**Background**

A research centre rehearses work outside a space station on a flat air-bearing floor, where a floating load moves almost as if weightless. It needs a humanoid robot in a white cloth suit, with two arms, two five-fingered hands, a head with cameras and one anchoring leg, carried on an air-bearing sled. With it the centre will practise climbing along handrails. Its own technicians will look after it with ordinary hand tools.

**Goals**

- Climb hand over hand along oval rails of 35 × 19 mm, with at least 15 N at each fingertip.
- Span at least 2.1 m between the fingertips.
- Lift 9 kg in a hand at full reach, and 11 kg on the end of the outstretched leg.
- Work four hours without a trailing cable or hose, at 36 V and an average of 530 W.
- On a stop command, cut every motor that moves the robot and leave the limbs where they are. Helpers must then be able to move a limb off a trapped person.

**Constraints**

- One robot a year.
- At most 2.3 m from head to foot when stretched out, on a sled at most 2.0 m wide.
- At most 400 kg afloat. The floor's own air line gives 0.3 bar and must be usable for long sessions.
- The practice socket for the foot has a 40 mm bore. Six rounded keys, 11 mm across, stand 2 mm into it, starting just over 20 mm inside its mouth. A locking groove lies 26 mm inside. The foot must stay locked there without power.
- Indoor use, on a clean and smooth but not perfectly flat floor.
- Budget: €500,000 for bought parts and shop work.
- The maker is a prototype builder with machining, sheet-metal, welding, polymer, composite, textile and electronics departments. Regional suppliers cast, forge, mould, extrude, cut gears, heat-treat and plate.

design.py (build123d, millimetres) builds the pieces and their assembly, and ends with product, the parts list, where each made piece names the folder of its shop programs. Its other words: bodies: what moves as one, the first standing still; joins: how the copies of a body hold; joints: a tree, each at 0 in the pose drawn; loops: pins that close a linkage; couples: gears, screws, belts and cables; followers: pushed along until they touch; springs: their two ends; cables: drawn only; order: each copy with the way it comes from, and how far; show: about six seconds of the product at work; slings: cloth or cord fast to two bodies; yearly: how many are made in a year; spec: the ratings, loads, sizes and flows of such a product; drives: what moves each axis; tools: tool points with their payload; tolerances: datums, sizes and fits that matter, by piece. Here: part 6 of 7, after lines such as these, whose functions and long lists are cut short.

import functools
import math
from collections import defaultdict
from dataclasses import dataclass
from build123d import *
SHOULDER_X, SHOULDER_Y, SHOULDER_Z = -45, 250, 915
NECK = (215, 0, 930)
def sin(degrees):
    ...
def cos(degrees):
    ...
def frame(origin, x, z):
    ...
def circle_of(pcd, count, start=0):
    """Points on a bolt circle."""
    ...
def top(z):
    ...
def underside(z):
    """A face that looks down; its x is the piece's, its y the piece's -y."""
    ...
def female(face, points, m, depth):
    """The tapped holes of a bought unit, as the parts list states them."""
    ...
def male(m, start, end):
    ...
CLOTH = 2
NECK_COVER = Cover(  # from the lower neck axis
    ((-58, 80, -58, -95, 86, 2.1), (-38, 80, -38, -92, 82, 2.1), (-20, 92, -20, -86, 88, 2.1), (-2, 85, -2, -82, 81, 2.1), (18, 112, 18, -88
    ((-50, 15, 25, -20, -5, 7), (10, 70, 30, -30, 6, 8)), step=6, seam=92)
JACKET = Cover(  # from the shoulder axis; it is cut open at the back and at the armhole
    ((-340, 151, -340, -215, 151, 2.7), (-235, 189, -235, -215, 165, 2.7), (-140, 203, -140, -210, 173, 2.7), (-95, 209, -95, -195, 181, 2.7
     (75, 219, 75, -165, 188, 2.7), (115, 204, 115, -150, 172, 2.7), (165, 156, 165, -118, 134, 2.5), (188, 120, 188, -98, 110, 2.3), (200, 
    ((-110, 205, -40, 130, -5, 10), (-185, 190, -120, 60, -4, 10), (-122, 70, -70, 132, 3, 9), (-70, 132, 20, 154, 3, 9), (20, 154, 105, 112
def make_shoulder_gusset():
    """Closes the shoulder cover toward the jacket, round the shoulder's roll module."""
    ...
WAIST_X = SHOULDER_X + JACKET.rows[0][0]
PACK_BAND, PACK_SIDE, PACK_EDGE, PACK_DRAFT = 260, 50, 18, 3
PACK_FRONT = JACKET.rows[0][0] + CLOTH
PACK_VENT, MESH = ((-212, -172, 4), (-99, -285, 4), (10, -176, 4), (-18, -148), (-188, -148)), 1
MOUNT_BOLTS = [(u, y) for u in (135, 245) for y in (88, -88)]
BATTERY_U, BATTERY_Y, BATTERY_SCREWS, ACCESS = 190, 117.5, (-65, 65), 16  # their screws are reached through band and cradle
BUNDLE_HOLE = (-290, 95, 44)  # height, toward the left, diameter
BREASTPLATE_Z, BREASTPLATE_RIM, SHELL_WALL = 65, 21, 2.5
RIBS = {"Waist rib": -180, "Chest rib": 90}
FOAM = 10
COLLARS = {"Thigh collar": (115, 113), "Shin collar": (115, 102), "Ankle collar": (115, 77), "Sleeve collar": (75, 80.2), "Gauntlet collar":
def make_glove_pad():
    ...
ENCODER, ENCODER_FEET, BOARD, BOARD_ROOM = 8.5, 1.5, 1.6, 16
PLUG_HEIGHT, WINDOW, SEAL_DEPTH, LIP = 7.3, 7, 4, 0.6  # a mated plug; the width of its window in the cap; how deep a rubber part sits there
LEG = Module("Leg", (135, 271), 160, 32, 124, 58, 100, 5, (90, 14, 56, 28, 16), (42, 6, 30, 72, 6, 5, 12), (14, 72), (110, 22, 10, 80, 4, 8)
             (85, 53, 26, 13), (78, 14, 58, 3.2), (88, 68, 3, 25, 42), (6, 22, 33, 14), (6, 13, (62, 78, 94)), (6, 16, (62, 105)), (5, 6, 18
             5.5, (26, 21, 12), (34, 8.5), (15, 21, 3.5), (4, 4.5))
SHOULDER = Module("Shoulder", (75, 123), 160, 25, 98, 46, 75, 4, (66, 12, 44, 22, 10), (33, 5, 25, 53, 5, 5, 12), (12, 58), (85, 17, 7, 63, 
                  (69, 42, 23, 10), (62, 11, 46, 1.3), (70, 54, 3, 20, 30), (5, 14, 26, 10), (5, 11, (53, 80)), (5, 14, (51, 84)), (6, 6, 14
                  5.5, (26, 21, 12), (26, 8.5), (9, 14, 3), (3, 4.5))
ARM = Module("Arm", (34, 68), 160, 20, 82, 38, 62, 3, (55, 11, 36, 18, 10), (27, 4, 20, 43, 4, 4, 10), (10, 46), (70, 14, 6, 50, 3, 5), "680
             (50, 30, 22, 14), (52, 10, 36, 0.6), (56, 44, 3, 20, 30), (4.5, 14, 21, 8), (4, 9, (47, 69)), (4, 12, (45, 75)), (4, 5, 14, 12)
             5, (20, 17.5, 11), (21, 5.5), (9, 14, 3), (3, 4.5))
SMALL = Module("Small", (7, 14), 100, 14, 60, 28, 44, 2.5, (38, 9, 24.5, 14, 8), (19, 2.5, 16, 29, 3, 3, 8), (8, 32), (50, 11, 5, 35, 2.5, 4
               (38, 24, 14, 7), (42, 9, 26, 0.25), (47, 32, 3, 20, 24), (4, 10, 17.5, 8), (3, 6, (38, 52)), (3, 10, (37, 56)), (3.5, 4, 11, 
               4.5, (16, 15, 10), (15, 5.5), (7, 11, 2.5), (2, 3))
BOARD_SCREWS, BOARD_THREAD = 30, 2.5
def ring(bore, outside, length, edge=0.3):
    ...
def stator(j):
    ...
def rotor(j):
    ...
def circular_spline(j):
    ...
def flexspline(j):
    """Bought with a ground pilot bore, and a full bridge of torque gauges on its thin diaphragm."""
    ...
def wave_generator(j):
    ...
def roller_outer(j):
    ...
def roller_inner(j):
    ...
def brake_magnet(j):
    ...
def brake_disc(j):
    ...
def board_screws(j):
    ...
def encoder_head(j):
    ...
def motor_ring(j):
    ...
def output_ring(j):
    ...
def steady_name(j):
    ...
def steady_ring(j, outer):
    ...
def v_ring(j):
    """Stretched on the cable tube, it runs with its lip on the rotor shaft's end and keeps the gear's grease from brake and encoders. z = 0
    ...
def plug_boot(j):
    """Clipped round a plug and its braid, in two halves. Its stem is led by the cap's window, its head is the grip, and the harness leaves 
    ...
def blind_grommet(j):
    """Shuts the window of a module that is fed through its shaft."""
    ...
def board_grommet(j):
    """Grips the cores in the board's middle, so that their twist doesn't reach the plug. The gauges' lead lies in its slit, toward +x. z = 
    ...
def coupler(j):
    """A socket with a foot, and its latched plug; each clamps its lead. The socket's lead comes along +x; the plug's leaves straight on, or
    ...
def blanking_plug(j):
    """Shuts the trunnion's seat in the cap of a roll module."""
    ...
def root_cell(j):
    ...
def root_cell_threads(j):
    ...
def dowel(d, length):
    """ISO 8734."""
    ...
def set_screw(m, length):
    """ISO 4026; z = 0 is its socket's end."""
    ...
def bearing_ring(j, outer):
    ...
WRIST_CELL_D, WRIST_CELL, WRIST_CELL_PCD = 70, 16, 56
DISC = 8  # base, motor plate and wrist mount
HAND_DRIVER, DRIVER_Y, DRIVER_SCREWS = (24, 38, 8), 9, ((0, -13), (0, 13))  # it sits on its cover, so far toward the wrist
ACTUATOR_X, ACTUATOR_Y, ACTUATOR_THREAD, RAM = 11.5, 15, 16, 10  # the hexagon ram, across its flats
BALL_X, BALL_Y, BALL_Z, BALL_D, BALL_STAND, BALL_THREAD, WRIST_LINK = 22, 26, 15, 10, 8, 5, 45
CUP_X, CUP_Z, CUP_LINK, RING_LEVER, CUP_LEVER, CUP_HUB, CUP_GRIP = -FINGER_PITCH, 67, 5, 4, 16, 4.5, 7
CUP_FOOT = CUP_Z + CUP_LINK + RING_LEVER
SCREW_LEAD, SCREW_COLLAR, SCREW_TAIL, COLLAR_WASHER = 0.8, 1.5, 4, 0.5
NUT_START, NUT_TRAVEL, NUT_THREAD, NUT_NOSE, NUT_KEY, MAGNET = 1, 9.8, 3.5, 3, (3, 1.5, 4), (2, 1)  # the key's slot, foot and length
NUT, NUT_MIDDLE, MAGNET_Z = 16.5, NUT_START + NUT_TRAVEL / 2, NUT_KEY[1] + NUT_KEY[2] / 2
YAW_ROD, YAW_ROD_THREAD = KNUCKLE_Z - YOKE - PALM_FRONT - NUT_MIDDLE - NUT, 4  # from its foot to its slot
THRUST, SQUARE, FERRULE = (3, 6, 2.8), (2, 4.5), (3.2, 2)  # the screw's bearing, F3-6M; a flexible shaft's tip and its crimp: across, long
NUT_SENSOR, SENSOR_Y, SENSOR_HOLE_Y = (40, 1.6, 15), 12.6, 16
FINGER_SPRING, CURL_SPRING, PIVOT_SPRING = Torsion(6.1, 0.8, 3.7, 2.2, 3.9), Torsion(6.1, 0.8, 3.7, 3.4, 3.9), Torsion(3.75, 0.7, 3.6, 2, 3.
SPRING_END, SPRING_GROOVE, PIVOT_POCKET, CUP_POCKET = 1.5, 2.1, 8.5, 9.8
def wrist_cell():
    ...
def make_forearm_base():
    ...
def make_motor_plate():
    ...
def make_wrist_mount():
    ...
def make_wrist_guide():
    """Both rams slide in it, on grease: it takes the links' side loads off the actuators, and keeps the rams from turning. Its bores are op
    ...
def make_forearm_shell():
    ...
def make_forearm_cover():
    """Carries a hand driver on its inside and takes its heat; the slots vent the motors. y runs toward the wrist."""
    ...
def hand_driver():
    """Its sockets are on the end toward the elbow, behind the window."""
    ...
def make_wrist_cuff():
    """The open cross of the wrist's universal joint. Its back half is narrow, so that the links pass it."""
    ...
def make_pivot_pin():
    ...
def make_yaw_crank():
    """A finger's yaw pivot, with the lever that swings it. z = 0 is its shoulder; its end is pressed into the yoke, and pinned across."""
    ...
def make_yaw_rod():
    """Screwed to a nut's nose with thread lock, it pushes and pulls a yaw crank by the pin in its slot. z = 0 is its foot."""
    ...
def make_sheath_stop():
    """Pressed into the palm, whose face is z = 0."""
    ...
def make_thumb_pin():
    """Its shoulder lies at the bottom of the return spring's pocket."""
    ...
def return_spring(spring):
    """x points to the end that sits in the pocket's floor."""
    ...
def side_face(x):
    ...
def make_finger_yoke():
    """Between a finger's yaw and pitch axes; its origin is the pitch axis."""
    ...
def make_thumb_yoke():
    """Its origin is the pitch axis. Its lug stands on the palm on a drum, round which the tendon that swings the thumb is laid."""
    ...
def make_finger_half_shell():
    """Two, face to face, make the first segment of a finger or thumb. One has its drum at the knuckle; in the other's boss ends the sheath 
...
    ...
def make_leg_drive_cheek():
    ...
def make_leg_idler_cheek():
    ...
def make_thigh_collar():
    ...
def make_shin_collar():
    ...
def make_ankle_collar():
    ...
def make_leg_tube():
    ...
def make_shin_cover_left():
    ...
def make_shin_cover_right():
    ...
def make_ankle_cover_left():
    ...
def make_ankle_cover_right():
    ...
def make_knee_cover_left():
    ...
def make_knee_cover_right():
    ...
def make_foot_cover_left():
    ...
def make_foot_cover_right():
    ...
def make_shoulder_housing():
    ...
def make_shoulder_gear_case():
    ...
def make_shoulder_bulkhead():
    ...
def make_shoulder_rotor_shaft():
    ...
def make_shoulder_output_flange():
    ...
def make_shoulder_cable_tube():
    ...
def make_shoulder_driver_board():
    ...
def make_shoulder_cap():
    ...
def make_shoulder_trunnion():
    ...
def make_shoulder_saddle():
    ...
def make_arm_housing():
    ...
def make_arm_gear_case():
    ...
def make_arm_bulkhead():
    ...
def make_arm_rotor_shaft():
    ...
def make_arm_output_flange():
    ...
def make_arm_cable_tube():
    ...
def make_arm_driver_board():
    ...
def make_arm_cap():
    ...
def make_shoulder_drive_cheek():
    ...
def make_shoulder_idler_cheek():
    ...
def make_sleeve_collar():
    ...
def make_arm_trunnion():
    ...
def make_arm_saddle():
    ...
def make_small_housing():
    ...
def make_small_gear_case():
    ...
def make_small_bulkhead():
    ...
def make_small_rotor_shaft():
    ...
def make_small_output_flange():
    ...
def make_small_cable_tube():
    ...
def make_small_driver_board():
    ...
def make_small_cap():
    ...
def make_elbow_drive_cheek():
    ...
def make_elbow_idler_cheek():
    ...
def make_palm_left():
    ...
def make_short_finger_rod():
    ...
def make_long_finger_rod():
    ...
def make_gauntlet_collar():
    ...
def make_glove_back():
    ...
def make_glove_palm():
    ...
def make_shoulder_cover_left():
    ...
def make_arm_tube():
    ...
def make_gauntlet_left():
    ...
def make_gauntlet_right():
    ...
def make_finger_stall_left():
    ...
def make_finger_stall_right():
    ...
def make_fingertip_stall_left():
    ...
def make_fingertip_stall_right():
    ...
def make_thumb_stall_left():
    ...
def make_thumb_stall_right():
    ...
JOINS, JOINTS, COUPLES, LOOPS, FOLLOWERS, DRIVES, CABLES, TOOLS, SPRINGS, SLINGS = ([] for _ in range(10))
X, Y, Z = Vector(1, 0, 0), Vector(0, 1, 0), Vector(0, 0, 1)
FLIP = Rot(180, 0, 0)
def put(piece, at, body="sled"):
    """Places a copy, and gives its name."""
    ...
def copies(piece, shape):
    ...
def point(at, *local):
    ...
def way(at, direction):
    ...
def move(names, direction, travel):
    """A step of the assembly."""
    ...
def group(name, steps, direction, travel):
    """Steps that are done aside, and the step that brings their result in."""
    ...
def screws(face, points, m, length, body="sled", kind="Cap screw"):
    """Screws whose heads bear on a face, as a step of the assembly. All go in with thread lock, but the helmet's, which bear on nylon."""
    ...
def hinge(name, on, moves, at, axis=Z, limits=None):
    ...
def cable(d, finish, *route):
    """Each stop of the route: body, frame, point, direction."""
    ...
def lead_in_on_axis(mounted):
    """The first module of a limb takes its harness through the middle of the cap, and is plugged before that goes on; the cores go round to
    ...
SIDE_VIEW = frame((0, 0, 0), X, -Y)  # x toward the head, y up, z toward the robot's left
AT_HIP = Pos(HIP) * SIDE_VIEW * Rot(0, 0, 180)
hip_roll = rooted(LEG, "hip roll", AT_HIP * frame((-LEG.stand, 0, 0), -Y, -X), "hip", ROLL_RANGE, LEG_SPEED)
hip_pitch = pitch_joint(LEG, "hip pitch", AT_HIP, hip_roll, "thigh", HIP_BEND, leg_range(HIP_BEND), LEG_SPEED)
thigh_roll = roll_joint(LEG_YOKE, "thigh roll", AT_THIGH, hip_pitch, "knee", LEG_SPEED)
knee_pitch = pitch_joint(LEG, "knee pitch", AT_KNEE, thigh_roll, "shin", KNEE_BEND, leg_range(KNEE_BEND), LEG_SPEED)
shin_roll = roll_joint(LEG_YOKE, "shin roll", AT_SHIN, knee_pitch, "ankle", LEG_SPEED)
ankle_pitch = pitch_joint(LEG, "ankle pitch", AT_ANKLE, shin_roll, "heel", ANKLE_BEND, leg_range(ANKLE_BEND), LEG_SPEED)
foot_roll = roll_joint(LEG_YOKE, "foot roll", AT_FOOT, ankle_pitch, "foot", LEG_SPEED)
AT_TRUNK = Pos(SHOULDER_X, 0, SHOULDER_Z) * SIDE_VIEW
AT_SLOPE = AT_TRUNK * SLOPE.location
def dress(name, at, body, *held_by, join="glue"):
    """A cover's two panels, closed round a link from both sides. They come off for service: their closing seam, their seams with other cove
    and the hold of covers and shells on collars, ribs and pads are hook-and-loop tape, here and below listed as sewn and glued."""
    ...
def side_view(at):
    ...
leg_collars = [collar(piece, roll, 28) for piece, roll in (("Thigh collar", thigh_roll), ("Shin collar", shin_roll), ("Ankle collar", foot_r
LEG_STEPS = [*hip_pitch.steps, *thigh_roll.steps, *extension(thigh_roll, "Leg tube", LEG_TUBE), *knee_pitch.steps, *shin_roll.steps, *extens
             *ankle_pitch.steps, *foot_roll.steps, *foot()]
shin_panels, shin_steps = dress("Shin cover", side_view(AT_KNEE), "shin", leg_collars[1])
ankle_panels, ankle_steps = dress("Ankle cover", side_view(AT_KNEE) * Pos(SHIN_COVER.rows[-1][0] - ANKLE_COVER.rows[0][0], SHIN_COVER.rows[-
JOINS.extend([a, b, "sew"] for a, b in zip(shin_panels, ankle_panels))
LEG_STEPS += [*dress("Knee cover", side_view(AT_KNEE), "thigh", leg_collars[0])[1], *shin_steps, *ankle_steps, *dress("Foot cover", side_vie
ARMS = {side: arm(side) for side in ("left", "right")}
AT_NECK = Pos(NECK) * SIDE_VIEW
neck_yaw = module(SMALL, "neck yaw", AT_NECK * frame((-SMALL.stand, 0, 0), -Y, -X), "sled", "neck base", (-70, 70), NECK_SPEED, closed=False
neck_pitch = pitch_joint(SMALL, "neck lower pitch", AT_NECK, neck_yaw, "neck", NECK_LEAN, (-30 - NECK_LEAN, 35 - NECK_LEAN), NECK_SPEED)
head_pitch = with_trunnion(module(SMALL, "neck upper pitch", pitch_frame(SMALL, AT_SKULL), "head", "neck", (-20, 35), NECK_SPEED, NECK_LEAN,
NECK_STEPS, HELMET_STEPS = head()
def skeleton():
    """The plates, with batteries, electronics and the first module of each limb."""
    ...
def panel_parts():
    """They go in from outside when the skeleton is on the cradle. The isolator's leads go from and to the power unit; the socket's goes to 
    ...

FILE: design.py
def trunk_cables():
    top_of_unit, up = CLOTH + PLATE + POWER_UNIT[2], Z
    for k, side in ((1, "left"), (-1, "right")):
        first = ARMS[side][0]
        cable(SHOULDER.harness, "black rubber", ("sled", AT_SLOPE, (POWER_U + 14, -k * 12, top_of_unit), up), ("sled", AT_TRUNK, (0, -22, k * 10), Y), ("sled", first.at, (0, 0, SHOULDER.z["end"] + 29), -Z), lead_in_on_axis(first))
        cable(6, "red plastic", ("sled", AT_SLOPE, (BATTERY_U + BATTERY[0] / 2, -k * BATTERY_Y, 110), X), ("sled", AT_TRUNK, (-5, -110, k * 115), Y), ("sled", AT_TRUNK, (70, -40, k * 72), -k * Z), ("sled", AT_TRUNK, (70, -40, k * 50), -k * Z),
              ("sled", AT_SLOPE, (POWER_U + 32, -k * 30, top_of_unit), -up))
        cable(5, "red plastic", ("sled", AT_SLOPE, (POWER_U - 35, -k * 14, top_of_unit), up), ("sled", AT_TRUNK, (-55, -152, k * 54), k * Z), ("sled", AT_TRUNK, (-55, -152, k * 72), k * Z),
              ("sled", AT_TRUNK, (CONVERTER_AT[0] + 40, CONVERTER_AT[1] - CONVERTER[1] / 2, k * 100), Y))
    cable(6, "red plastic", ("sled", AT_SLOPE, (BATTERY_U + BATTERY[0] / 2, 0, 125), X), ("sled", AT_SLOPE, (POWER_U - 35, 0, top_of_unit), -up))
    cable(LEG.harness, "black rubber", ("sled", AT_SLOPE, (POWER_U + 5, 38, top_of_unit), up), ("sled", hip_roll.at, (0, 0, LEG.z["end"] + 70), -Z), lead_in_on_axis(hip_roll))
    cable(SMALL.harness, "black rubber", ("sled", AT_SLOPE, (POWER_U + 35, 0, top_of_unit), up), ("sled", neck_yaw.at, (0, 0, SMALL.z["end"] + 25), -Z), lead_in_on_axis(neck_yaw))
    cable(8, "black rubber", ("sled", AT_SLOPE, (POWER_U + 5, -38, top_of_unit), up), ("sled", AT_TRUNK, (COMPUTER_X, 40, 0), Y), ("sled", AT_TRUNK, (COMPUTER_X, SPINE_TOP + THIN_PLATE, 0), Y))


SKELETON_STEPS, back_plate, chest_plate, batteries = skeleton()
trunk_cables()
chest_shell = put("Chest shell", Pos(SHOULDER_X, 0, SHOULDER_Z + BREASTPLATE_Z))
ribs = [put(piece, frame((SHOULDER_X + x - FOAM / 2, 0, SHOULDER_Z + BREASTPLATE_Z), Y, X)) for piece, x in RIBS.items()]
JOINS.extend([rib_, piece, "glue"] for rib_ in ribs for piece in (chest_plate, chest_shell))
band, waist_panel = put("Backpack band", AT_TRUNK), put("Waist panel", frame((WAIST_X - CLOTH, 0, SHOULDER_Z), Y, X))
JOINS.append([band, back_plate, "glue"])
jacket, jacket_steps = dress("Jacket", AT_TRUNK, "sled", waist_panel, join="sew")
COVER_STEPS = [move(ribs, Z, 150), move(chest_shell, Z, 150)]
for (side, k), battery, half in zip((("left", 1), ("right", -1)), batteries[::-2], jacket):
    at, out = AT_TRUNK * Pos(0, 0, k * PACK_BAND / 2), way(AT_TRUNK, k * Z)
    pads = [put("Shell pad", AT_SLOPE * Pos(u, -k * (BATTERY_Y + BATTERY[1] / 2), 80) * Rot(90 * k, 0, 0)) for u in (110, 260)]
    shell, cover, vent = put(f"Backpack shell {side}", at), put(f"Backpack cover {side}", at), put("Backpack vent", at * Pos(0, 0, k * PACK_SIDE - MESH * (k < 0)))
    JOINS.extend([*[[pad, piece, "glue"] for pad in pads for piece in (battery, shell)], [cover, shell, "glue"], [vent, cover, "sew"], [cover, band, "sew"], [cover, half, "sew"], [ARMS[side][2], half, "sew"]])
    COVER_STEPS += [move(pads, out, 20), move(shell, out, 60), *group(f"{side} backpack cover", [move(cover, out, 60), move(vent, out, 20)], out, 60)]
for step in jacket_steps:
    step["travel"] = 220
COVER_STEPS += [*jacket_steps, move(waist_panel, -X, 60)]
LEG_STEPS += dress("Hip cover", side_view(AT_HIP), "sled", waist_panel, join="sew")[1]
neck_panels, neck_cover_steps = dress("Neck cover", AT_NECK * Pos(SHOULDER_X + JACKET.rows[-1][0] - NECK[0] - NECK_COVER.rows[0][0], 0, 0), "sled")
JOINS.extend([a, b, "sew"] for a, b in zip(neck_panels, jacket))


# ---------------------------------------------------------------- sled
def side_frame(angle, out=0, z=0):
    """x along the side whose outward normal is at this angle, y outward."""
    return Rot(0, 0, angle - 90) * Pos(0, out, z)

def sled():
    sunk, steps, beams = "Countersunk screw", [], {}
    for angle in (300, 60, 180):
        at = side_frame(angle, BEAM_IN, FRAME_Z + BEAM[1] / 2)
        beams[angle] = put("Frame beam", at)
        side = [move(beams[angle], Z, 20)]
        if angle == 300:
            plates = [put("Outrigger plate", side_frame(angle, 0, z)) for z in (FRAME_Z, FRAME_TOP - OUTRIGGER_PLATE)]
            bars = [put("Outrigger bar", side_frame(angle, 0, FRAME_Z + BEAM[1] / 2) * outrigger_bar_frame(k)) for k in (1, -1)]
            post, out = put("Docking post", side_frame(angle, POST_R, FRAME_Z)), way(at, Y)
            JOINS.extend([plate, piece, "weld"] for plate in plates for piece in (*bars, beams[angle]))  # fillet and butt welds, MIG
            JOINS.append([post, plates[0], "weld"])
            web = at * Plane.XZ.offset(-BEAM[2]).location * Pos(WEB_PLATE_AT, 0, 0) * FLIP
            side += [move(put("Web plate", web), out, 40), screws(web * Pos(0, 0, WEB_PLATE[2]), [(0, z) for z in WEB_SCREWS], 6, 16), move(plates[0], out, 30), move(post, -Z, 30), move(bars, Z, 60), move(plates[1], Z, 30),
                     *[screws(face, outrigger_screws(), 5, 16) for face in (side_frame(angle, 0, FRAME_TOP), side_frame(angle, 0, FRAME_Z) * Rot(0, 180, 0))]]
        rail = put("Frame rail", side_frame(angle, RAIL_IN, FRAME_TOP + RAIL[1] / 2))
        JOINS.append([rail, beams[angle], "weld"])  # stitch welds, 40 long every 200
        steps.append([*side, move(rail, Z, 30), screws(side_frame(angle, BOLT_LINE, FRAME_TOP + RAIL[2]), [(x, 0) for x in both_ways(RAIL_SCREWS)], 6, 20)])
    strap = side_frame(300) * Pos(STRAP_AT, 0, 0)  # tied round the near side
    cable(9, "white plastic", *[("sled", strap, (0, y, z), (0, dy, dz)) for y, z, dy, dz in (
        (BEAM_IN - 5, FRAME_Z + 10, 0, 1), (BEAM_IN - 5, RAIL_TOP - 10, 0, 1), (BOLT_LINE - 4, RAIL_TOP + 8, 1, 0), (OUTRIGGER_FOOT + 8, FRAME_TOP + 10, 0, -1), (OUTRIGGER_FOOT + 8, FRAME_Z - 4, 0, -1),
        (BOLT_LINE, FRAME_Z - DECK - 9, -1, 0), (BEAM_IN - 5, FRAME_Z - DECK, 0, 1), (BEAM_IN - 5, FRAME_Z + 10, 0, 1))])
    frame_steps = []
    for k, (side, angle) in enumerate(zip(steps, beams)):
        frame_steps += group(f"frame side {k + 1}", side, Z, 150)
        if k == 0:
            continue
        for corner in ((0,), (120, 240))[k - 1]:
            at = Rot(0, 0, corner) * Pos(PIVOT_R, 0, 0)
            upper, lower = at * Pos(0, 0, FRAME_TOP), at * Pos(0, 0, FRAME_Z) * FLIP
            plate, clevis = put("Clevis plate", lower), put("Rocker clevis", at * Pos(0, 0, ROCKER_Z) * Rot(0, 0, 90))
            JOINS.append([plate, clevis, "weld"])  # a fillet of 4 all round
            frame_steps += [move(put("Corner plate", upper), Z, 30), screws(upper * Pos(0, 0, GUSSET), corner_bolts(CORNER_BOLTS), 8, 20, kind=sunk), move(put("Lifting ring", upper * Pos(0, 0, GUSSET)), Z, 20),
                            *group(f"clevis {corner}", [move(plate, -Z, 30), move(clevis, -Z, 30)], -Z, 30), screws(lower * Pos(0, 0, GUSSET), corner_bolts(CLEVIS_BOLTS), 8, 20, kind=sunk)]
    deck = Pos(0, 0, FRAME_Z - DECK)
    frame_steps += [move(put("Deck", deck), -Z, 30), screws(deck * FLIP, deck_bolts(), 8, 16, kind=sunk)]
    for corner in (0, 120, 240):
        at, rocker = Rot(0, 0, corner) * Pos(PIVOT_R, 0, ROCKER_Z) * Rot(0, 0, 90), f"rocker {corner // 120 + 1}"
        hinge(rocker, "sled", rocker, at * Pos(0, 0, 30), Y)
        JOINTS[-1]["slack"] = True
        frame_steps += [move(put("Rocker beam", at * Rot(90, 0, 0) * Pos(0, 0, -ROCKER_T / 2), rocker), -Z, 60), screws(at * Plane.XZ.offset(CLEVIS_D / 2 - 7).location, [(0, 30)], 12, 55)]
        for k in (1, -1):
            centre = point(at, k * STUDS / 2, 0, 0)
            pad = Pos(centre.X, centre.Y, 0) * Rot(0, 0, PAD_TURNS[corner, k])
            ports = [pad * port for port in pad_ports()]
            inlet = min(ports, key=lambda port: (port.position - HOSE_TOWARD.get((corner, k), Vector())).length)
            fittings = [move(put("Hose fitting" if port is inlet else "Port plug", port, rocker), way(port, Z), 15) for port in ports]  # with thread sealant
            frame_steps += [*group(f"pad {corner} {k}", [move(put("Air pad", pad, rocker), Z, 20), *fittings, move(put("Swivel stud", pad * Pos(0, 0, PAD_T), rocker), Z, 20), move(put("Thin nut M12", pad * Pos(0, 0, ROCKER_Z - 6), rocker), Z, 60)], -Z, 60),
                            move(put("Nut M12", pad * Pos(0, 0, ROCKER_Z + ROCKER_TIP), rocker), Z, 30)]
            end, outlet = point(inlet, 0, 0, 24), Vector(AIR_UNIT_X, 0, 0) + centre.normalized() * 34
            toward = (end + way(inlet, Z) * 200 - outlet).normalized()
            cable(14, "grey rubber", ("sled", Location(), (outlet.X, outlet.Y, FRAME_Z), -Z), ("sled", Location(), (outlet.X + 70 * toward.X, outlet.Y + 70 * toward.Y, 80), (toward.X, toward.Y, -0.1)), (rocker, inlet, (0, 0, 24), -Z))
    air = Pos(AIR_UNIT_X, 0, FRAME_Z)
    frame_steps += [move(put("Air supply", air), Z, 300), screws(deck * FLIP, [(AIR_UNIT_X + x, y) for x, y in AIR_HOLES], 8, 20)]
    cable(12, "black rubber", ("sled", air, (0, 0, 0), -Z), ("sled", air, (50, -110, -45), (0.5, -1, 0)), ("sled", air, (110, -320, -40), (0.2, -1, -0.1)), ("sled", air, (122, -385, -72), (0, -0.5, -1)))
    cable(22, "steel", *[("sled", air, (122, -385 - drop / 2, -72 - drop), (0, -0.5, -1)) for drop in (0, 36)])  # its coupling, for shop air
    return frame_steps, air


HOSE_TOWARD = {(240, -1): Vector(-680, -200, 0), (240, 1): Vector(-150, -480, 0), (120, 1): Vector(-360, 380, 0), (0, -1): Vector(440, -250, 0)}


def cradle(air):
    sunk, under = "Countersunk screw", Pos(0, 0, RAIL_TOP)
    mount, out = AT_SLOPE * Pos(0, 0, -PLATE), way(AT_SLOPE, Z)
    stand = [move(put("Mount plate", mount), out, 30), move([put("Cradle side", Pos(CRADLE_X, k * CRADLE_Y + CRADLE_T / 2, 0) * SIDE_VIEW) for k in (1, -1)], -out, 30),
             screws(AT_SLOPE, on_sides(MOUNT_SCREWS), 8, 25, kind=sunk)]
    for k in (1, -1):
        strap = Pos(CRADLE_X, k * (CRADLE_Y + CRADLE_T / 2), 0) * SIDE_VIEW * strap_frame() * Rot(90 + 90 * k, 0, 0)
        stand += [move(put("Cradle strap", strap), k * Y, 20), screws(strap * Pos(0, 0, STRAP[2]), [(x, 0) for x in STRAP_SCREWS], 8, 16)]
    for end, piece in ((-1, "Cradle foot plate"), (1, "Cradle head plate")):
        stand += [move(put(piece, under), -Z, 20), screws(under * FLIP, foot_bolts(end), 8, 25, kind=sunk)]
    steps = [*group("cradle", stand, Z, 400), *[screws(under * Pos(0, 0, PLATE), FOOT_FIXINGS[end], 8, 20) for end in (-1, 1)]]
    shelf = frame((CRADLE_X + CRADLE_FLAT, 0, CRADLE_TOP), (cos(CRADLE_SLOPE), 0, -sin(CRADLE_SLOPE)), (sin(CRADLE_SLOPE), 0, cos(CRADLE_SLOPE)))
    up, radios = way(shelf, Z), [shelf * Pos(RADIO_S, 0, THIN_PLATE + k * RADIO[2]) for k in range(3)]
    face = air * WHITE_BOX_FACE.location
    front = face * Pos(0, 0, WHITE_BOX[2])
    gear = [*group("radios", [move(put("Radio shelf", shelf), up, 20), *[move(put("Radio", at), up, 20) for at in radios[:2]], move(put("Stop box", radios[2]), up, 20),
                              screws(shelf * FLIP, [(RADIO_S + x, y) for x, y in RADIO_HOLES], 6, 80)], up, 100), screws(shelf * Pos(0, 0, THIN_PLATE), on_sides(SHELF_SCREWS), 8, 20),
            move([put("Aerial", at * Pos(-RADIO[0] / 2, AERIAL_Y, RADIO[2] / 2) * Rot(0, -90, 0)) for at in radios[:2]], way(shelf, -X), 9)]
    panel_steps = [move(put("Access point", face), -Y, 40), screws(front * Pos(0, 0, -5), WHITE_BOX_SCREWS, 4, 30), move(put("Ledge", front * Pos(0, LEDGE_Y, 0)), -Y, 20),
                   screws(front * Pos(0, LEDGE_Y, LEDGE[2]), LEDGE_SCREWS, 4, 10), move(put("Box latch", front * Pos(*BOX_LATCH[:2]) * Rot(0, 0, 36)), -Y, 10)]
    knob = move(put("Ball knob", front * Pos(-10, KNOB_Y, 0)), -Y, 20)
    socket, over = (-RADIO[1] / 2 - 8, RADIO[2] / 2), CLOTH + PLATE + BATTERY[2] + 18
    cable(5, "black rubber", ("sled", radios[1], (0, *socket), -Y), ("sled", radios[1], (0, socket[0] - 20, RADIO[2] + 2), Z), ("sled", radios[2], (0, socket[0] + 3, 22), Y))
    cable(5, "black rubber", ("sled", radios[0], (-45, *socket), -Y), ("sled", radios[0], (-80, -142, 14), -X), ("sled", radios[0], (-180, -144, 4), (-1, 0, -0.8)),
          ("sled", face, (WHITE_BOX[0] / 2 + 18, 55, 14), (0, -1, 0)), ("sled", face, (WHITE_BOX[0] / 2, 30, 14), -X))
    cable(5, "black rubber", ("sled", Location(), (-200, -240, 285), (1, 0.3, 0.2)), ("sled", Location(), (-130, -205, 302), (1, 0.2, -0.1)), ("sled", Location(), (-74, -186, 262), (0.1, 0.1, -1)),
          ("sled", Location(), (-68, -178, 232), -Z), ("sled", Location(), (-66, -AIR_UNIT[1] / 2, 200), Y))  # 24 V from the upper bundle to the compressor
    for k, dz in enumerate((9, -9)):  # the data and stop lines from the power unit to the radios
        cable(17, "black rubber", ("sled", AT_SLOPE, (POWER_U - 14, -2 * dz, CLOTH + PLATE + POWER_UNIT[2]), Z), ("sled", AT_SLOPE, (BATTERY_U + 100, -2 * dz, over), -X),
              ("sled", AT_SLOPE, (BATTERY_U + 10, -22 - dz, over), (-1, -0.3, 0)), ("sled", AT_SLOPE, (BATTERY_U - 90, -75 - dz, over + 2), (-1, -0.5, 0)),
              ("sled", AT_TRUNK, (PACK_FRONT, BUNDLE_HOLE[0], BUNDLE_HOLE[1] + dz), (-1, -0.3, 0.2)),
              ("sled", Location(), (-424 + dz / 2, -175 - dz, 540), (-0.1, -0.5, -1)), ("sled", Location(), (-408 + dz, -235, 420), (0.35, -0.1, -1)), ("sled", Location(), (-345 + dz / 2, -240, 322 + dz), (1, 0, -0.6)),
              ("sled", Location(), (-200, -240, 276 + dz), (1, 0, -0.15)), ("sled", Location(), (-20, -240, 258 + dz), X), ("sled", Location(), (170, -246, 293 + dz), (1, 0, 0.15)),
              ("sled", radios[k], (45, -RADIO[1] / 2 - 8, RADIO[2] / 2 + 2), Y))
    return panel_steps, steps, [*gear, knob]


SLED_STEPS, at_air = sled()
PANEL_STEPS, CRADLE_STEPS, GEAR_STEPS = cradle(at_air)
ORDER = [*group("sled", SLED_STEPS, Z, 100), *PANEL_STEPS, *CRADLE_STEPS, move(band, way(AT_SLOPE, Z), 30), move([put("Washer M10", AT_SLOPE * Pos(*p)) for p in MOUNT_BOLTS], way(AT_SLOPE, Z), 20),
         *group("skeleton", SKELETON_STEPS, Z, 450), screws(AT_SLOPE * Pos(0, 0, -PLATE) * FLIP, MOUNT_BOLTS, 10, 25), *panel_parts(), *GEAR_STEPS, *COVER_STEPS, *LEG_STEPS,
         *NECK_STEPS, *neck_cover_steps, *HELMET_STEPS, *ARMS["left"][1], *ARMS["right"][1]]


# ================================================================ parts list
ALUMINIUM, STRONG, STAINLESS, STEEL = "aluminium 6061-T6", "aluminium 7075-T6", "stainless steel 303", "mild steel S235"
GOLD, BLUE, BLACK, WHITE, BARE = "#c89a2e anodised aluminium", "#27508f paint", "#18181a paint", "#f1eeee fabric", "aluminium"
PIECES = {}


def made(material, finish, *names):
    PIECES.update({name: {"folder": name.lower().replace(" ", "_"), "material": material, "finish": finish} for name in names})


def bought(what, name, grams, material="steel", finish="steel", **more):
    PIECES[name] = {"bought": what, "material": material, "finish": finish, "grams": grams, **more}


MODULE_GRAMS = {  # stator, rotor, circular spline, flexspline, wave generator, bearing's outer and inner ring, brake, disc, encoder, ring, a ring of the tube's bearing
    LEG: (280, 90, 260, 80, 170, 540, 350, 370, 30, 75, 12, 1.6), SHOULDER: (175, 55, 125, 40, 75, 260, 190, 180, 20, 48, 6, 0.7),
    ARM: (105, 30, 68, 20, 42, 155, 100, 115, 12, 30, 6, 0.7), SMALL: (45, 12, 32, 9, 19, 64, 37, 65, 6, 21, 4, 0.3)}
WINDING = {  # N m/A; the amperes of the stall torque, with 70 % through the gear; ohms between two leads at 20 C, at most
    LEG: (0.31, 7.8, 3), SHOULDER: (0.14, 7.9, 2.1), ARM: (0.16, 3.8, 5), SMALL: (0.085, 2.35, 10)}
for j, grams in MODULE_GRAMS.items():
    made(ALUMINIUM, GOLD, *[f"{j.name} {piece}" for piece in ("housing", "gear case", "bulkhead", "cap", "saddle")])
    made(STRONG, GOLD, f"{j.name} output flange")
    made(STAINLESS, "stainless steel", f"{j.name} rotor shaft", f"{j.name} trunnion")
    made("stainless steel 304", "stainless steel", f"{j.name} cable tube")
    made("FR4", "green", f"{j.name} driver board")
    motor = f"frameless brushless motor {j.motor[0]} x {j.motor[3]}, 36 V, wound for {WINDING[j][0]} N m/A and {WINDING[j][2]} ohm at most, {WINDING[j][1]} A peak"
    gear = f"strain wave gear size {j.size}, {j.ratio}:1, component set with torque gauges on its flexspline"
    roller = f"sealed crossed roller bearing {j.flange[3]} x {j.gear[0]} x {j.roller[0]} with mounting holes"
    brake = f"spring-applied brake {j.brake[3]} N m, 36 V 3 W"
    encoder = f"dual absolute magnetic ring encoder {j.rear[4]} mm in an aluminium case, 19 bit, 3.3 V"
    bought(motor, f"{j.name} motor stator", grams[0], finish="copper")
    for what, piece, mass in zip((motor, gear, gear, gear, roller, roller, brake, brake, encoder, encoder), (
            "motor rotor", "circular spline", "flexspline", "wave generator", "output bearing outer ring", "output bearing inner ring", "brake magnet", "brake disc",
            "motor encoder ring", "output encoder ring"), (*grams[1:9], grams[10], grams[10])):
        bought(what, f"{j.name} {piece}", mass)
    bought(encoder, f"{j.name} encoder head", grams[9], "aluminium", BLACK, threads=female(top(ENCODER + ENCODER_FEET), board_screws(j), BOARD_THREAD, 6))
    for side in ("inner", "outer"):
        PIECES[f"Bearing {j.bearing} {side} ring"] = {"bought": f"BEARING {j.bearing}"}
        bought("thin ball bearing {} x {} x {}".format(*j.steady), f"{steady_name(j)} {side} ring", grams[11])
    bought(f"V-ring shaft seal V-{j.flange[4]}A, NBR", f"V-ring {j.flange[4]}", round(j.flange[4] * j.seal[0] / 70, 1), "rubber NBR", "black rubber")
    bought(f"clip-on right-angle boot with strain relief for a {j.plug[0]}-way Gecko plug and a {j.harness} mm braid", f"{j.name} plug boot", round(j.plug[1] / 10, 1), "TPE", "black rubber")
    if j != SHOULDER:
        bought(f"split membrane grommet for a {j.plug[2]} mm hole, gripping {j.harness - 1.5:g} to {j.harness} mm", f"Board grommet {j.plug[2]}", 0.3, "silicone", "black rubber")
        bought(f"in-line Gecko socket and latched plug, {j.plug[0]}-way, 2 A a contact, in clamping backshells with a foot", f"Coupler {j.plug[0]}-way", round(j.plug[1] / 3), "plastic", "black plastic")
        bought(f"blanking plug {j.cap[1]} mm", f"Blanking plug {j.cap[1]}", round(j.cap[1] ** 2 / 200, 1), "rubber EPDM", "black rubber")
bought(f"blind grommet {SMALL.plug[1]} x {WINDOW}", "Blind grommet", 0.6, "rubber EPDM", "black rubber")
bought("six-axis load cell 124 x 28, 400 N m", "Leg load cell", 900, "aluminium", "#2a4fb0 paint", threads=root_cell_threads(LEG))
bought("six-axis load cell 98 x 20, 200 N m", "Shoulder load cell", 400, "aluminium", "#2a4fb0 paint", threads=root_cell_threads(SHOULDER))
made(STRONG, GOLD, *[f"{link} {kind} cheek" for link in ("Leg", "Shoulder", "Elbow", "Neck") for kind in ("drive", "idler")])
made(ALUMINIUM, GOLD, "Leg tube", "Arm tube", "Neck spacer", "Shoulder socket")
made(ALUMINIUM, GOLD, "Forearm base", "Motor plate", "Forearm shell")
made("aluminium 5052-H32", GOLD, "Forearm cover")
made(STRONG, GOLD, "Wrist mount", "Wrist cuff", "Cup link", "Ring lever", "Palm left", "Palm right")
made("phosphor bronze", "bronze", "Wrist guide")
made(STRONG, GOLD, "Finger yoke", "Thumb yoke", "Finger half shell", "Middle segment", "Fingertip", "Thumb tip", "Metacarpal")
made(STAINLESS, "stainless steel", "Leadscrew shell", "Shell cap", "Sheath stop")
made("alloy steel 42CrMo4", "blackened steel", "Pivot pin", "Thumb pin", "Yaw crank", "Yaw rod")
bought("headed pin 5 m6 x 58 with a knurled end, hardened and ground", "Palm shaft", 9)
bought("headed pin 5 m6 x 47, hardened and ground", "Cup shaft", 7.5)
made("stainless spring steel 301", "stainless steel", "Long finger rod", "Short finger rod", "Tendon guard")
bought("six-axis load cell 70 x 16, 40 N m", "Wrist load cell", 150, "aluminium", "#2a4fb0 paint", threads=female(top(WRIST_CELL), circle_of(WRIST_CELL_PCD, 4, 45), 4, 9))
FINGER_MOTOR = "brushless motor 13 mm, 36 V 12 W, with 14:1 planetary gearbox and encoder"
bought(FINGER_MOTOR, "Finger motor", 38, finish="black paint", threads=male(6, (0, 0, 0), (0, 0, 7)))
bought(FINGER_MOTOR, "Finger motor shaft", 1.2)
LEADSCREW = "miniature lead screw 3 x 0.8 with a keyed sleeve nut, tapped M3 at its nose"
bought(LEADSCREW, "Leadscrew", 1.9)
bought(LEADSCREW, "Leadscrew nut", 2.4, "bronze", "bronze", threads=female(top(NUT), [(0, 0)], 3, NUT_NOSE))
bought("thrust washer 4.1 x 5.9 x 0.5, filled PTFE", "Collar washer", 0.02, "PTFE", "white plastic")
bought("threaded end M3 x 3, spliced on a 1 mm Vectran tendon of 1000 N", "Tendon stud", 0.15, threads=male(3, (0, 0, 0), (0, 0, -NUT_NOSE)))
bought("barrel nipple 3 x 3.4, spliced on a 1 mm Vectran tendon", "Tendon nipple", 0.18)
PIECES["Yaw rod"]["threads"] = female(underside(0), [(0, 0)], 3, YAW_ROD_THREAD)
PIECES.update({"Nut magnet": {"bought": "MAGNET 2x1"}, "Set screw M3x6": {"bought": "ISO4026 M3x6"}})
for kind in ("shaft", "housing"):
    bought("thrust ball bearing F3-6M, 3 x 6 x 2.8", f"Thrust bearing {kind} washer", 0.15)
bought("square tip 2 mm, crimped on a flexible shaft 2.5 mm", "Shaft tip", 0.3)
bought("coupling for a 3 mm D-shaft, crimped on a flexible shaft 2.5 mm", "Shaft coupling", 1)
bought("six-channel absolute magnetic position sensor, 10 mm travel, 3.3 V", "Nut sensor", 2, "plastic", "green plastic")
# The springs are wound up further than they sit: with the joint open they still press with at least 21, and the pivots' with 15 N mm.
# A ring or little finger has two, which open it with twice the 37 N mm that its weight asks.
for name, wound, end in (("Finger", 90, FINGER_SPRING), ("Grasp", 105, FINGER_SPRING), ("Curl", 110, CURL_SPRING), ("Thumb", 125, FINGER_SPRING)):
    bought(f"torsion spring, music wire 0.8, 12.2 mean diameter, 3.5 coils, ends {SPRING_END} and {end.reach}, 0.52 N mm a degree, wound up {wound} degrees", f"{name} spring", 0.55)
bought("torsion spring, music wire 0.7, 7.5 mean diameter, 4 coils, 0.44 N mm a degree, wound up 75 degrees", "Pivot spring", 0.3)
WRIST_DRIVE = "ball screw linear actuator 22 mm with a hardened 10 mm hexagon ram, 70 mm stroke, 650 N lasting and 1050 N peak, with brushless motor 36 V 40 W, spring-applied brake and absolute encoder"
bought(WRIST_DRIVE, "Wrist actuator", 150, finish="black paint", threads=male(ACTUATOR_THREAD, (0, 0, 0), (0, 0, DISC)))
bought(WRIST_DRIVE, "Wrist slider", 55, threads=female(side_face(SLIDER_FACE), [(0, 0)], BALL_THREAD, SLIDER_FACE + RAM / 2))
BALL_LINK = "ball-jointed link 45 mm with two hardened M5 studs"
bought(BALL_LINK, "Wrist link", 9)
bought(BALL_LINK, "Ball stud", 6, threads=male(BALL_THREAD, (0, 0, -BALL_STAND), (0, 0, -BALL_STAND - STUD_THREAD)))
bought("four-axis brushless driver module, 36 V 4 x 1.5 A, CAN, with brake outputs and sensor inputs", "Hand driver", 16, "aluminium", BLACK, threads=unit_threads(DRIVER_SCREWS, 3, 6))
COVERS = ("Hip cover", "Knee cover", "Shin cover", "Ankle cover", "Foot cover", "Neck cover", "Jacket", "Backpack cover", "Shoulder cover", "Sleeve", "Gauntlet", "Finger stall", "Fingertip stall", "Thumb stall")
made("fabric", WHITE, *[f"{cover} {side}" for cover in COVERS for side in ("left", "right")], "Nape cover", "Glove back", "Glove palm", "Glove hollow", "Shoulder gusset", "Waist panel", "Backpack band")
made("fabric", "#a9a2a2 fabric", "Backpack vent")
made("foam", "#e8e6e0 foam", *COLLARS, *RIBS, "Shell pad", "Glove pad")
made("ABS", "#26262a plastic", "Chest shell", "Backpack shell left", "Backpack shell right")
made("PA12", "#c47d2e paint", "Helmet crown", "Helmet cheek left", "Helmet cheek right")
made(ALUMINIUM, BARE, "Side plate", "Waist plate", "Neck plate", "Chest plate", "Back plate", "Radio shelf")
made("aluminium 5052-H32", BARE, "Camera frame")
made(ALUMINIUM, "#3c3c40 anodised aluminium", "Foot neck")
made(ALUMINIUM, "#b9822c anodised aluminium", "Foot dome", "Foot collar")
made(STRONG, "#45454a anodised aluminium", "Foot probe")
made(STEEL, BLUE, "Frame beam", "Frame rail", "Corner plate", "Clevis plate", "Outrigger plate", "Outrigger bar", "Docking post", "Rocker beam", "Rocker clevis")
made(STEEL, "#8f7c7c paint", "Air pad")
made(ALUMINIUM, BLACK, "Mount plate")
made(STEEL, BLACK, "Cradle side", "Cradle strap", "Web plate", "Cradle foot plate", "Cradle head plate", "Deck")
made(ALUMINIUM, "#b8a48c paint", "Ledge")
bought("six-axis load cell 74 x 18, 400 N m", "Ankle load cell", 420, finish=BLACK, threads=female(top(FOOT_CELL), COLLAR_BOLTS, 6, 12))
made("alloy steel 42CrMo4", "blackened steel", "Latch cam", "Latch pin")
made("phosphor bronze", "bronze", "Latch bush")
bought("compression spring, stainless wire 0.5, 8.5 outside, 3 active coils, free length 16, ground ends, 0.37 N/mm", "Latch spring", 0.2, "stainless steel", "stainless steel")
LATCH_DRIVE = "miniature lead screw actuator 12 mm, 8 mm stroke, self-locking, 20 N lasting and 40 N peak, 36 V 2 W, with end switches and CAN driver"
bought(LATCH_DRIVE, "Latch actuator", 18, finish="black paint", threads=male(RELEASE_THREAD, (0, 0, 0), (0, 0, COLLAR_WEB - 1)))
bought(LATCH_DRIVE, "Latch actuator rod", 3, threads=male(RELEASE_ROD[1], (0, 0, 0), (0, 0, RELEASE_ROD[2])))
bought("lithium-ion battery pack 36 V 20 Ah in a metal case, with protection and thermistor", "Battery", 7500, "aluminium", "#35507a paint", threads=unit_threads(BATTERY_HOLES, 6))
bought("DC/DC converter 36 V to 24 V and 5 V, 300 W", "Converter", 1700, "aluminium", BARE, threads=unit_threads(CONVERTER_SCREWS))
bought("CompactPCI computer with four CAN ports and radio link, 24 V 90 W", "Computer", 4200, "aluminium", BARE)
bought("power distribution unit 36 V 80 A with a fused battery busbar, electronic fuses, two stop contactors and a brake release relay", "Power unit", 1100, "aluminium", BLACK, threads=unit_threads(POWER_HOLES, 6))
bought("battery isolator switch 48 V 100 A, lockable", "Main isolator", 130, "plastic", "#b3261e plastic")
bought("touch-proof charge socket 42 V 20 A, with dust cap", "Charge socket", 35, "plastic", "black plastic")
bought("zoom block camera, 5 V 3 W", "Camera", 170, "plastic", "black plastic", threads=unit_threads(CAMERA_HOLES, 3, 7))
bought("cased oil-free diaphragm compressor 24 V 130 W, 110 l/min at 0.3 bar, with switch, filter, relief valve, six outlets and an inlet for shop air", "Air supply", 9000, "aluminium", BLACK, threads=unit_threads(AIR_HOLES, 8, 16) + female(WHITE_BOX_FACE, WHITE_BOX_SCREWS, 4, 10))
bought("wireless access point, 24 V", "Access point", 600, "plastic", "#ded8d6 plastic",
       threads=female(top(WHITE_BOX[2]), [(x, LEDGE_Y) for x, _ in LEDGE_SCREWS], 4, 10) + female(top(WHITE_BOX[2]), [(-10, KNOB_Y)], 8, 12) + female(top(WHITE_BOX[2]), [BOX_LATCH[:2]], BOX_LATCH[2], 10))
bought("turn latch M6 with a 60 mm wing", "Box latch", 40, "brass", "brass", threads=male(BOX_LATCH[2], (0, 0, 0), (0, 0, -8)))
bought("ball knob 60 mm with M8 stud", "Ball knob", 160, "plastic", "black plastic", threads=male(8, (0, 0, 0), (0, 0, -10)))
bought("video transmitter, 24 V 10 W", "Radio", 1300, "aluminium", BLACK, threads=female(Plane((-RADIO[0] / 2, AERIAL_Y, RADIO[2] / 2), z_dir=(-1, 0, 0)), [(0, 0)], 6, 10))
bought("radio stop receiver with emergency stop button and hold-to-run brake release button, 24 V", "Stop box", 1600, "aluminium", BARE, threads=unit_threads(RADIO_HOLES, 6))
bought("whip aerial 245 mm", "Aerial", 30, "plastic", "black plastic", threads=male(6, (0, 0, 0), (0, 0, -8)))
bought("folding lifting ring M12", "Lifting ring", 100, finish="zinc steel", threads=male(12, (0, 0, 0), (0, 0, -GUSSET)))
bought("swivel levelling stud M12", "Swivel stud", 130, finish="brass", threads=male(12, (0, 0, 0), (0, 0, -12)) + male(12, (0, 0, 17), (0, 0, 70)))
bought("hexagon plug M14", "Port plug", 20, finish="zinc steel", threads=male(14, (0, 0, 0), (0, 0, -9)))
bought("hose fitting M14 for 10 mm hose", "Hose fitting", 25, "brass", "brass", threads=male(14, (0, 0, 0), (0, 0, -9)))
PIECES.update({"Nut M12": {"bought": "ISO4032 M12", "finish": "brass"}, "Thin nut M12": {"bought": "ISO4035 M12", "finish": "brass"}, "Washer M10": {"bought": "ISO7089 M10"}})

if __name__ == "__main__":
    assembly = Compound(children=[
        *copies("Leg housing", make_leg_housing()),  # Leg housing
        *copies("Leg gear case", make_leg_gear_case()),  # Leg gear case
        *copies("Leg bulkhead", make_leg_bulkhead()),  # Leg bulkhead
        *copies("Leg motor stator", stator(LEG)),  # Leg motor stator
        *copies("Leg rotor shaft", make_leg_rotor_shaft()),  # Leg rotor shaft
        *copies("Leg motor rotor", rotor(LEG)),  # Leg motor rotor
        *copies("Leg wave generator", wave_generator(LEG)),  # Leg wave generator
        *copies("Leg circular spline", circular_spline(LEG)),  # Leg circular spline
        *copies("Leg flexspline", flexspline(LEG)),  # Leg flexspline
        *copies("Leg output bearing outer ring", roller_outer(LEG)),  # Leg output bearing outer ring
        *copies("Leg output bearing inner ring", roller_inner(LEG)),  # Leg output bearing inner ring
        *copies("Leg output flange", make_leg_output_flange()),  # Leg output flange
        *copies("Leg cable tube", make_leg_cable_tube()),  # Leg cable tube
        *copies("Leg brake magnet", brake_magnet(LEG)),  # Leg brake magnet
        *copies("Leg brake disc", brake_disc(LEG)),  # Leg brake disc
        *copies("Leg encoder head", encoder_head(LEG)),  # Leg encoder head
        *copies("Leg motor encoder ring", motor_ring(LEG)),  # Leg motor encoder ring
        *copies("Leg output encoder ring", output_ring(LEG)),  # Leg output encoder ring
        *copies("Leg driver board", make_leg_driver_board()),  # Leg driver board
        *copies("Leg cap", make_leg_cap()),  # Leg cap
        *copies("Bearing 6805 inner ring", bearing_ring(LEG, outer=False)),  # Bearing 6805 inner ring
        *copies("Bearing 6805 outer ring", bearing_ring(LEG, outer=True)),  # Bearing 6805 outer ring
        *copies("Leg load cell", root_cell(LEG)),  # Leg load cell
        *copies("Leg trunnion", make_leg_trunnion()),  # Leg trunnion

        *copies("Leg saddle", make_leg_saddle()),  # Leg saddle
        *copies("Leg drive cheek", make_leg_drive_cheek()),  # Leg drive cheek
        *copies("Leg idler cheek", make_leg_idler_cheek()),  # Leg idler cheek
        *copies("Thigh collar", make_thigh_collar()),  # Thigh collar
        *copies("Shin collar", make_shin_collar()),  # Shin collar
        *copies("Ankle collar", make_ankle_collar()),  # Ankle collar
        *copies("Leg tube", make_leg_tube()),  # Leg tube
        *copies("Foot probe", make_foot_probe()),  # Foot probe
        *copies("Foot neck", make_foot_neck()),  # Foot neck
        *copies("Foot dome", make_foot_dome()),  # Foot dome
        *copies("Ankle load cell", ankle_cell()),  # Ankle load cell
        *copies("Foot collar", make_foot_collar()),  # Foot collar
        *copies("Latch actuator", latch_actuator()),  # Latch actuator
        *copies("Latch actuator rod", latch_rod()),  # Latch actuator rod
        *copies("Latch cam", make_latch_cam()),  # Latch cam
        *copies("Latch pin", make_latch_pin()),  # Latch pin
        *copies("Latch spring", latch_spring()),  # Latch spring
        *copies("Latch bush", make_latch_bush()),  # Latch bush
        *copies("Shin cover left", make_shin_cover_left()),  # Shin cover left
        *copies("Shin cover right", make_shin_cover_right()),  # Shin cover right
        *copies("Ankle cover left", make_ankle_cover_left()),  # Ankle cover left
        *copies("Ankle cover right", make_ankle_cover_right()),  # Ankle cover right
        *copies("Knee cover left", make_knee_cover_left()),  # Knee cover left
        *copies("Knee cover right", make_knee_cover_right()),  # Knee cover right
        *copies("Foot cover left", make_foot_cover_left()),  # Foot cover left
        *copies("Foot cover right", make_foot_cover_right()),  # Foot cover right
        *copies("Shoulder housing", make_shoulder_housing()),  # Shoulder housing
        *copies("Shoulder gear case", make_shoulder_gear_case()),  # Shoulder gear case
        *copies("Shoulder bulkhead", make_shoulder_bulkhead()),  # Shoulder bulkhead
        *copies("Shoulder motor stator", stator(SHOULDER)),  # Shoulder motor stator
        *copies("Shoulder rotor shaft", make_shoulder_rotor_shaft()),  # Shoulder rotor shaft
        *copies("Shoulder motor rotor", rotor(SHOULDER)),  # Shoulder motor rotor
        *copies("Shoulder wave generator", wave_generator(SHOULDER)),  # Shoulder wave generator
        *copies("Shoulder circular spline", circular_spline(SHOULDER)),  # Shoulder circular spline
        *copies("Shoulder flexspline", flexspline(SHOULDER)),  # Shoulder flexspline
        *copies("Shoulder output bearing outer ring", roller_outer(SHOULDER)),  # Shoulder output bearing outer ring
        *copies("Shoulder output bearing inner ring", roller_inner(SHOULDER)),  # Shoulder output bearing inner ring
        *copies("Shoulder output flange", make_shoulder_output_flange()),  # Shoulder output flange
        *copies("Shoulder cable tube", make_shoulder_cable_tube()),  # Shoulder cable tube
        *copies("Shoulder brake magnet", brake_magnet(SHOULDER)),  # Shoulder brake magnet
        *copies("Shoulder brake disc", brake_disc(SHOULDER)),  # Shoulder brake disc
        *copies("Shoulder encoder head", encoder_head(SHOULDER)),  # Shoulder encoder head
        *copies("Shoulder motor encoder ring", motor_ring(SHOULDER)),  # Shoulder motor encoder ring
        *copies("Shoulder output encoder ring", output_ring(SHOULDER)),  # Shoulder output encoder ring
        *copies("Shoulder driver board", make_shoulder_driver_board()),  # Shoulder driver board
        *copies("Shoulder cap", make_shoulder_cap()),  # Shoulder cap
        *copies("Bearing 6803 inner ring", bearing_ring(ARM, outer=False)),  # Bearing 6803 inner ring
        *copies("Bearing 6803 outer ring", bearing_ring(ARM, outer=True)),  # Bearing 6803 outer ring
        *copies("Shoulder load cell", root_cell(SHOULDER)),  # Shoulder load cell
        *copies("Shoulder trunnion", make_shoulder_trunnion()),  # Shoulder trunnion
        *copies("Shoulder saddle", make_shoulder_saddle()),  # Shoulder saddle
        *copies("Arm housing", make_arm_housing()),  # Arm housing
        *copies("Arm gear case", make_arm_gear_case()),  # Arm gear case
        *copies("Arm bulkhead", make_arm_bulkhead()),  # Arm bulkhead
        *copies("Arm motor stator", stator(ARM)),  # Arm motor stator
        *copies("Arm rotor shaft", make_arm_rotor_shaft()),  # Arm rotor shaft
        *copies("Arm motor rotor", rotor(ARM)),  # Arm motor rotor
        *copies("Arm wave generator", wave_generator(ARM)),  # Arm wave generator
        *copies("Arm circular spline", circular_spline(ARM)),  # Arm circular spline
        *copies("Arm flexspline", flexspline(ARM)),  # Arm flexspline
        *copies("Arm output bearing outer ring", roller_outer(ARM)),  # Arm output bearing outer ring
        *copies("Arm output bearing inner ring", roller_inner(ARM)),  # Arm output bearing inner ring
        *copies("Arm output flange", make_arm_output_flange()),  # Arm output flange
        *copies("Arm cable tube", make_arm_cable_tube()),  # Arm cable tube
        *copies("Arm brake magnet", brake_magnet(ARM)),  # Arm brake magnet
        *copies("Arm brake disc", brake_disc(ARM)),  # Arm brake disc
        *copies("Arm encoder head", encoder_head(ARM)),  # Arm encoder head
        *copies("Arm motor encoder ring", motor_ring(ARM)),  # Arm motor encoder ring
        *copies("Arm output encoder ring", output_ring(ARM)),  # Arm output encoder ring
        *copies("Arm driver board", make_arm_driver_board()),  # Arm driver board
        *copies("Arm cap", make_arm_cap()),  # Arm cap
        *copies("Shoulder drive cheek", make_shoulder_drive_cheek()),  # Shoulder drive cheek
        *copies("Shoulder idler cheek", make_shoulder_idler_cheek()),  # Shoulder idler cheek
        *copies("Sleeve collar", make_sleeve_collar()),  # Sleeve collar
        *copies("Arm trunnion", make_arm_trunnion()),  # Arm trunnion
        *copies("Arm saddle", make_arm_saddle()),  # Arm saddle
        *copies("Small housing", make_small_housing()),  # Small housing
        *copies("Small gear case", make_small_gear_case()),  # Small gear case
        *copies("Small bulkhead", make_small_bulkhead()),  # Small bulkhead
        *copies("Small motor stator", stator(SMALL)),  # Small motor stator
        *copies("Small rotor shaft", make_small_rotor_shaft()),  # Small rotor shaft
        *copies("Small motor rotor", rotor(SMALL)),  # Small motor rotor
        *copies("Small wave generator", wave_generator(SMALL)),  # Small wave generator
        *copies("Small circular spline", circular_spline(SMALL)),  # Small circular spline
        *copies("Small flexspline", flexspline(SMALL)),  # Small flexspline
        *copies("Small output bearing outer ring", roller_outer(SMALL)),  # Small output bearing outer ring
        *copies("Small output bearing inner ring", roller_inner(SMALL)),  # Small output bearing inner ring
        *copies("Small output flange", make_small_output_flange()),  # Small output flange
        *copies("Small cable tube", make_small_cable_tube()),  # Small cable tube
        *copies("Small brake magnet", brake_magnet(SMALL)),  # Small brake magnet
        *copies("Small brake disc", brake_disc(SMALL)),  # Small brake disc
        *copies("Small encoder head", encoder_head(SMALL)),  # Small encoder head
        *copies("Small motor encoder ring", motor_ring(SMALL)),  # Small motor encoder ring
        *copies("Small output encoder ring", output_ring(SMALL)),  # Small output encoder ring
        *copies("Small driver board", make_small_driver_board()),  # Small driver board
        *copies("Small cap", make_small_cap()),  # Small cap
        *copies("Bearing 6801 inner ring", bearing_ring(SMALL, outer=False)),  # Bearing 6801 inner ring
        *copies("Bearing 6801 outer ring", bearing_ring(SMALL, outer=True)),  # Bearing 6801 outer ring
        *copies("Tube bearing 15 inner ring", steady_ring(LEG, outer=False)),  # Tube bearing 15 inner ring
        *copies("Tube bearing 15 outer ring", steady_ring(LEG, outer=True)),  # Tube bearing 15 outer ring
        *copies("Tube bearing 9 inner ring", steady_ring(ARM, outer=False)),  # Tube bearing 9 inner ring
        *copies("Tube bearing 9 outer ring", steady_ring(ARM, outer=True)),  # Tube bearing 9 outer ring
        *copies("Tube bearing 7 inner ring", steady_ring(SMALL, outer=False)),  # Tube bearing 7 inner ring
        *copies("Tube bearing 7 outer ring", steady_ring(SMALL, outer=True)),  # Tube bearing 7 outer ring
        *copies("V-ring 16", v_ring(LEG)),  # V-ring 16
        *copies("V-ring 10", v_ring(ARM)),  # V-ring 10
        *copies("V-ring 8", v_ring(SMALL)),  # V-ring 8
        *copies("Leg plug boot", plug_boot(LEG)),  # Leg plug boot
        *copies("Shoulder plug boot", plug_boot(SHOULDER)),  # Shoulder plug boot
        *copies("Arm plug boot", plug_boot(ARM)),  # Arm plug boot
        *copies("Small plug boot", plug_boot(SMALL)),  # Small plug boot
        *copies("Blind grommet", blind_grommet(SMALL)),  # Blind grommet
        *copies("Board grommet 12", board_grommet(LEG)),  # Board grommet 12
        *copies("Board grommet 11", board_grommet(ARM)),  # Board grommet 11
        *copies("Board grommet 10", board_grommet(SMALL)),  # Board grommet 10
        *copies("Coupler 26-way", coupler(LEG)),  # Coupler 26-way
        *copies("Coupler 20-way", coupler(ARM)),  # Coupler 20-way
        *copies("Coupler 16-way", coupler(SMALL)),  # Coupler 16-way
        *copies("Blanking plug 22", blanking_plug(LEG)),  # Blanking plug 22
        *copies("Blanking plug 14", blanking_plug(ARM)),  # Blanking plug 14
        *copies("Blanking plug 10", blanking_plug(SMALL)),  # Blanking plug 10
        *copies("Elbow drive cheek", make_elbow_drive_cheek()),  # Elbow drive cheek
        *copies("Elbow idler cheek", make_elbow_idler_cheek()),  # Elbow idler cheek
        *copies("Palm left", make_palm_left()),  # Palm left
        *copies("Wrist cuff", make_wrist_cuff()),  # Wrist cuff
        *copies("Finger yoke", make_finger_yoke()),  # Finger yoke
        *copies("Thumb yoke", make_thumb_yoke()),  # Thumb yoke
        *copies("Yaw crank", make_yaw_crank()),  # Yaw crank
        *copies("Yaw rod", make_yaw_rod()),  # Yaw rod
        *copies("Tendon guard", make_tendon_guard()),  # Tendon guard
        *copies("Tendon nipple", tendon_nipple()),  # Tendon nipple
        *copies("Tendon stud", tendon_stud()),  # Tendon stud
        *copies("Finger half shell", make_finger_half_shell()),  # Finger half shell
        *copies("Middle segment", make_middle_segment()),  # Middle segment
        *copies("Fingertip", make_fingertip()),  # Fingertip
        *copies("Short finger rod", make_short_finger_rod()),  # Short finger rod
        *copies("Thumb pin", make_thumb_pin()),  # Thumb pin
        *copies("Finger spring", return_spring(FINGER_SPRING)),  # Finger spring
        *copies("Grasp spring", return_spring(FINGER_SPRING)),  # Grasp spring
        *copies("Curl spring", return_spring(CURL_SPRING)),  # Curl spring
        *copies("Thumb spring", return_spring(FINGER_SPRING)),  # Thumb spring
        *copies("Pivot spring", return_spring(PIVOT_SPRING)),  # Pivot spring
        *copies("Leadscrew shell", make_leadscrew_shell()),  # Leadscrew shell
        *copies("Leadscrew", leadscrew()),  # Leadscrew
        *copies("Leadscrew nut", leadscrew_nut()),  # Leadscrew nut
        *copies("Nut magnet", dowel(*MAGNET)),  # Nut magnet
        *copies("Shell cap", make_shell_cap()),  # Shell cap
        *copies("Sheath stop", make_sheath_stop()),  # Sheath stop
        *copies("Collar washer", ring(SCREW_TAIL + 0.1, THRUST[1] - 0.1, COLLAR_WASHER, 0.05)),  # Collar washer
        *copies("Set screw M3x6", set_screw(3, 6)),  # Set screw M3x6
        *copies("Thrust bearing shaft washer", thrust_washer(turning=True)),  # Thrust bearing shaft washer
        *copies("Thrust bearing housing washer", thrust_washer(turning=False)),  # Thrust bearing housing washer
        *copies("Shaft tip", shaft_tip()),  # Shaft tip
        *copies("Shaft coupling", shaft_coupling()),  # Shaft coupling
        *copies("Finger motor", finger_motor()),  # Finger motor
        *copies("Finger motor shaft", finger_motor_shaft()),  # Finger motor shaft
        *copies("Cup link", make_cup_link()),  # Cup link
        *copies("Ring lever", make_ring_lever()),  # Ring lever
        *copies("Cup shaft", palm_shaft(CUP_Z + CUP_LINK)),  # Cup shaft
        *copies("Palm shaft", palm_shaft(CUP_FOOT + CUP_GRIP)),  # Palm shaft
        *copies("Metacarpal", make_metacarpal()),  # Metacarpal
        *copies("Long finger rod", make_long_finger_rod()),  # Long finger rod
        *copies("Thumb tip", make_thumb_tip()),  # Thumb tip
        *copies("Wrist actuator", wrist_actuator()),  # Wrist actuator
        *copies("Wrist slider", wrist_slider()),  # Wrist slider
        *copies("Wrist link", wrist_link()),  # Wrist link
        *copies("Ball stud", ball_stud()),  # Ball stud
        *copies("Forearm base", make_forearm_base()),  # Forearm base
        *copies("Wrist mount", make_wrist_mount()),  # Wrist mount
        *copies("Wrist guide", make_wrist_guide()),  # Wrist guide
        *copies("Forearm shell", make_forearm_shell()),  # Forearm shell
        *copies("Hand driver", hand_driver()),  # Hand driver
        *copies("Forearm cover", make_forearm_cover()),  # Forearm cover
        *copies("Nut sensor", block(*NUT_SENSOR, 0.3)),  # Nut sensor
        *copies("Motor plate", make_motor_plate()),  # Motor plate
        *copies("Wrist load cell", wrist_cell()),  # Wrist load cell
        *copies("Pivot pin", make_pivot_pin()),  # Pivot pin
        *copies("Gauntlet collar", make_gauntlet_collar()),  # Gauntlet collar
        *copies("Glove pad", make_glove_pad()),  # Glove pad
        *copies("Glove back", make_glove_back()),  # Glove back
        *copies("Glove palm", make_glove_palm()),  # Glove palm
        *copies("Glove hollow", make_glove_hollow()),  # Glove hollow
        *copies("Finger stall left", make_finger_stall_left()),  # Finger stall left
        *copies("Finger stall right", make_finger_stall_right()),  # Finger stall right
        *copies("Fingertip stall left", make_fingertip_stall_left()),  # Fingertip stall left
        *copies("Fingertip stall right", make_fingertip_stall_right()),  # Fingertip stall right
        *copies("Thumb stall left", make_thumb_stall_left()),  # Thumb stall left
        *copies("Thumb stall right", make_thumb_stall_right()),  # Thumb stall right
        *copies("Shoulder gusset", make_shoulder_gusset()),  # Shoulder gusset
        *copies("Shoulder cover left", make_shoulder_cover_left()),  # Shoulder cover left
        *copies("Arm tube", make_arm_tube()),  # Arm tube
        *copies("Gauntlet left", make_gauntlet_left()),  # Gauntlet left
        *copies("Gauntlet right", make_gauntlet_right()),  # Gauntlet right
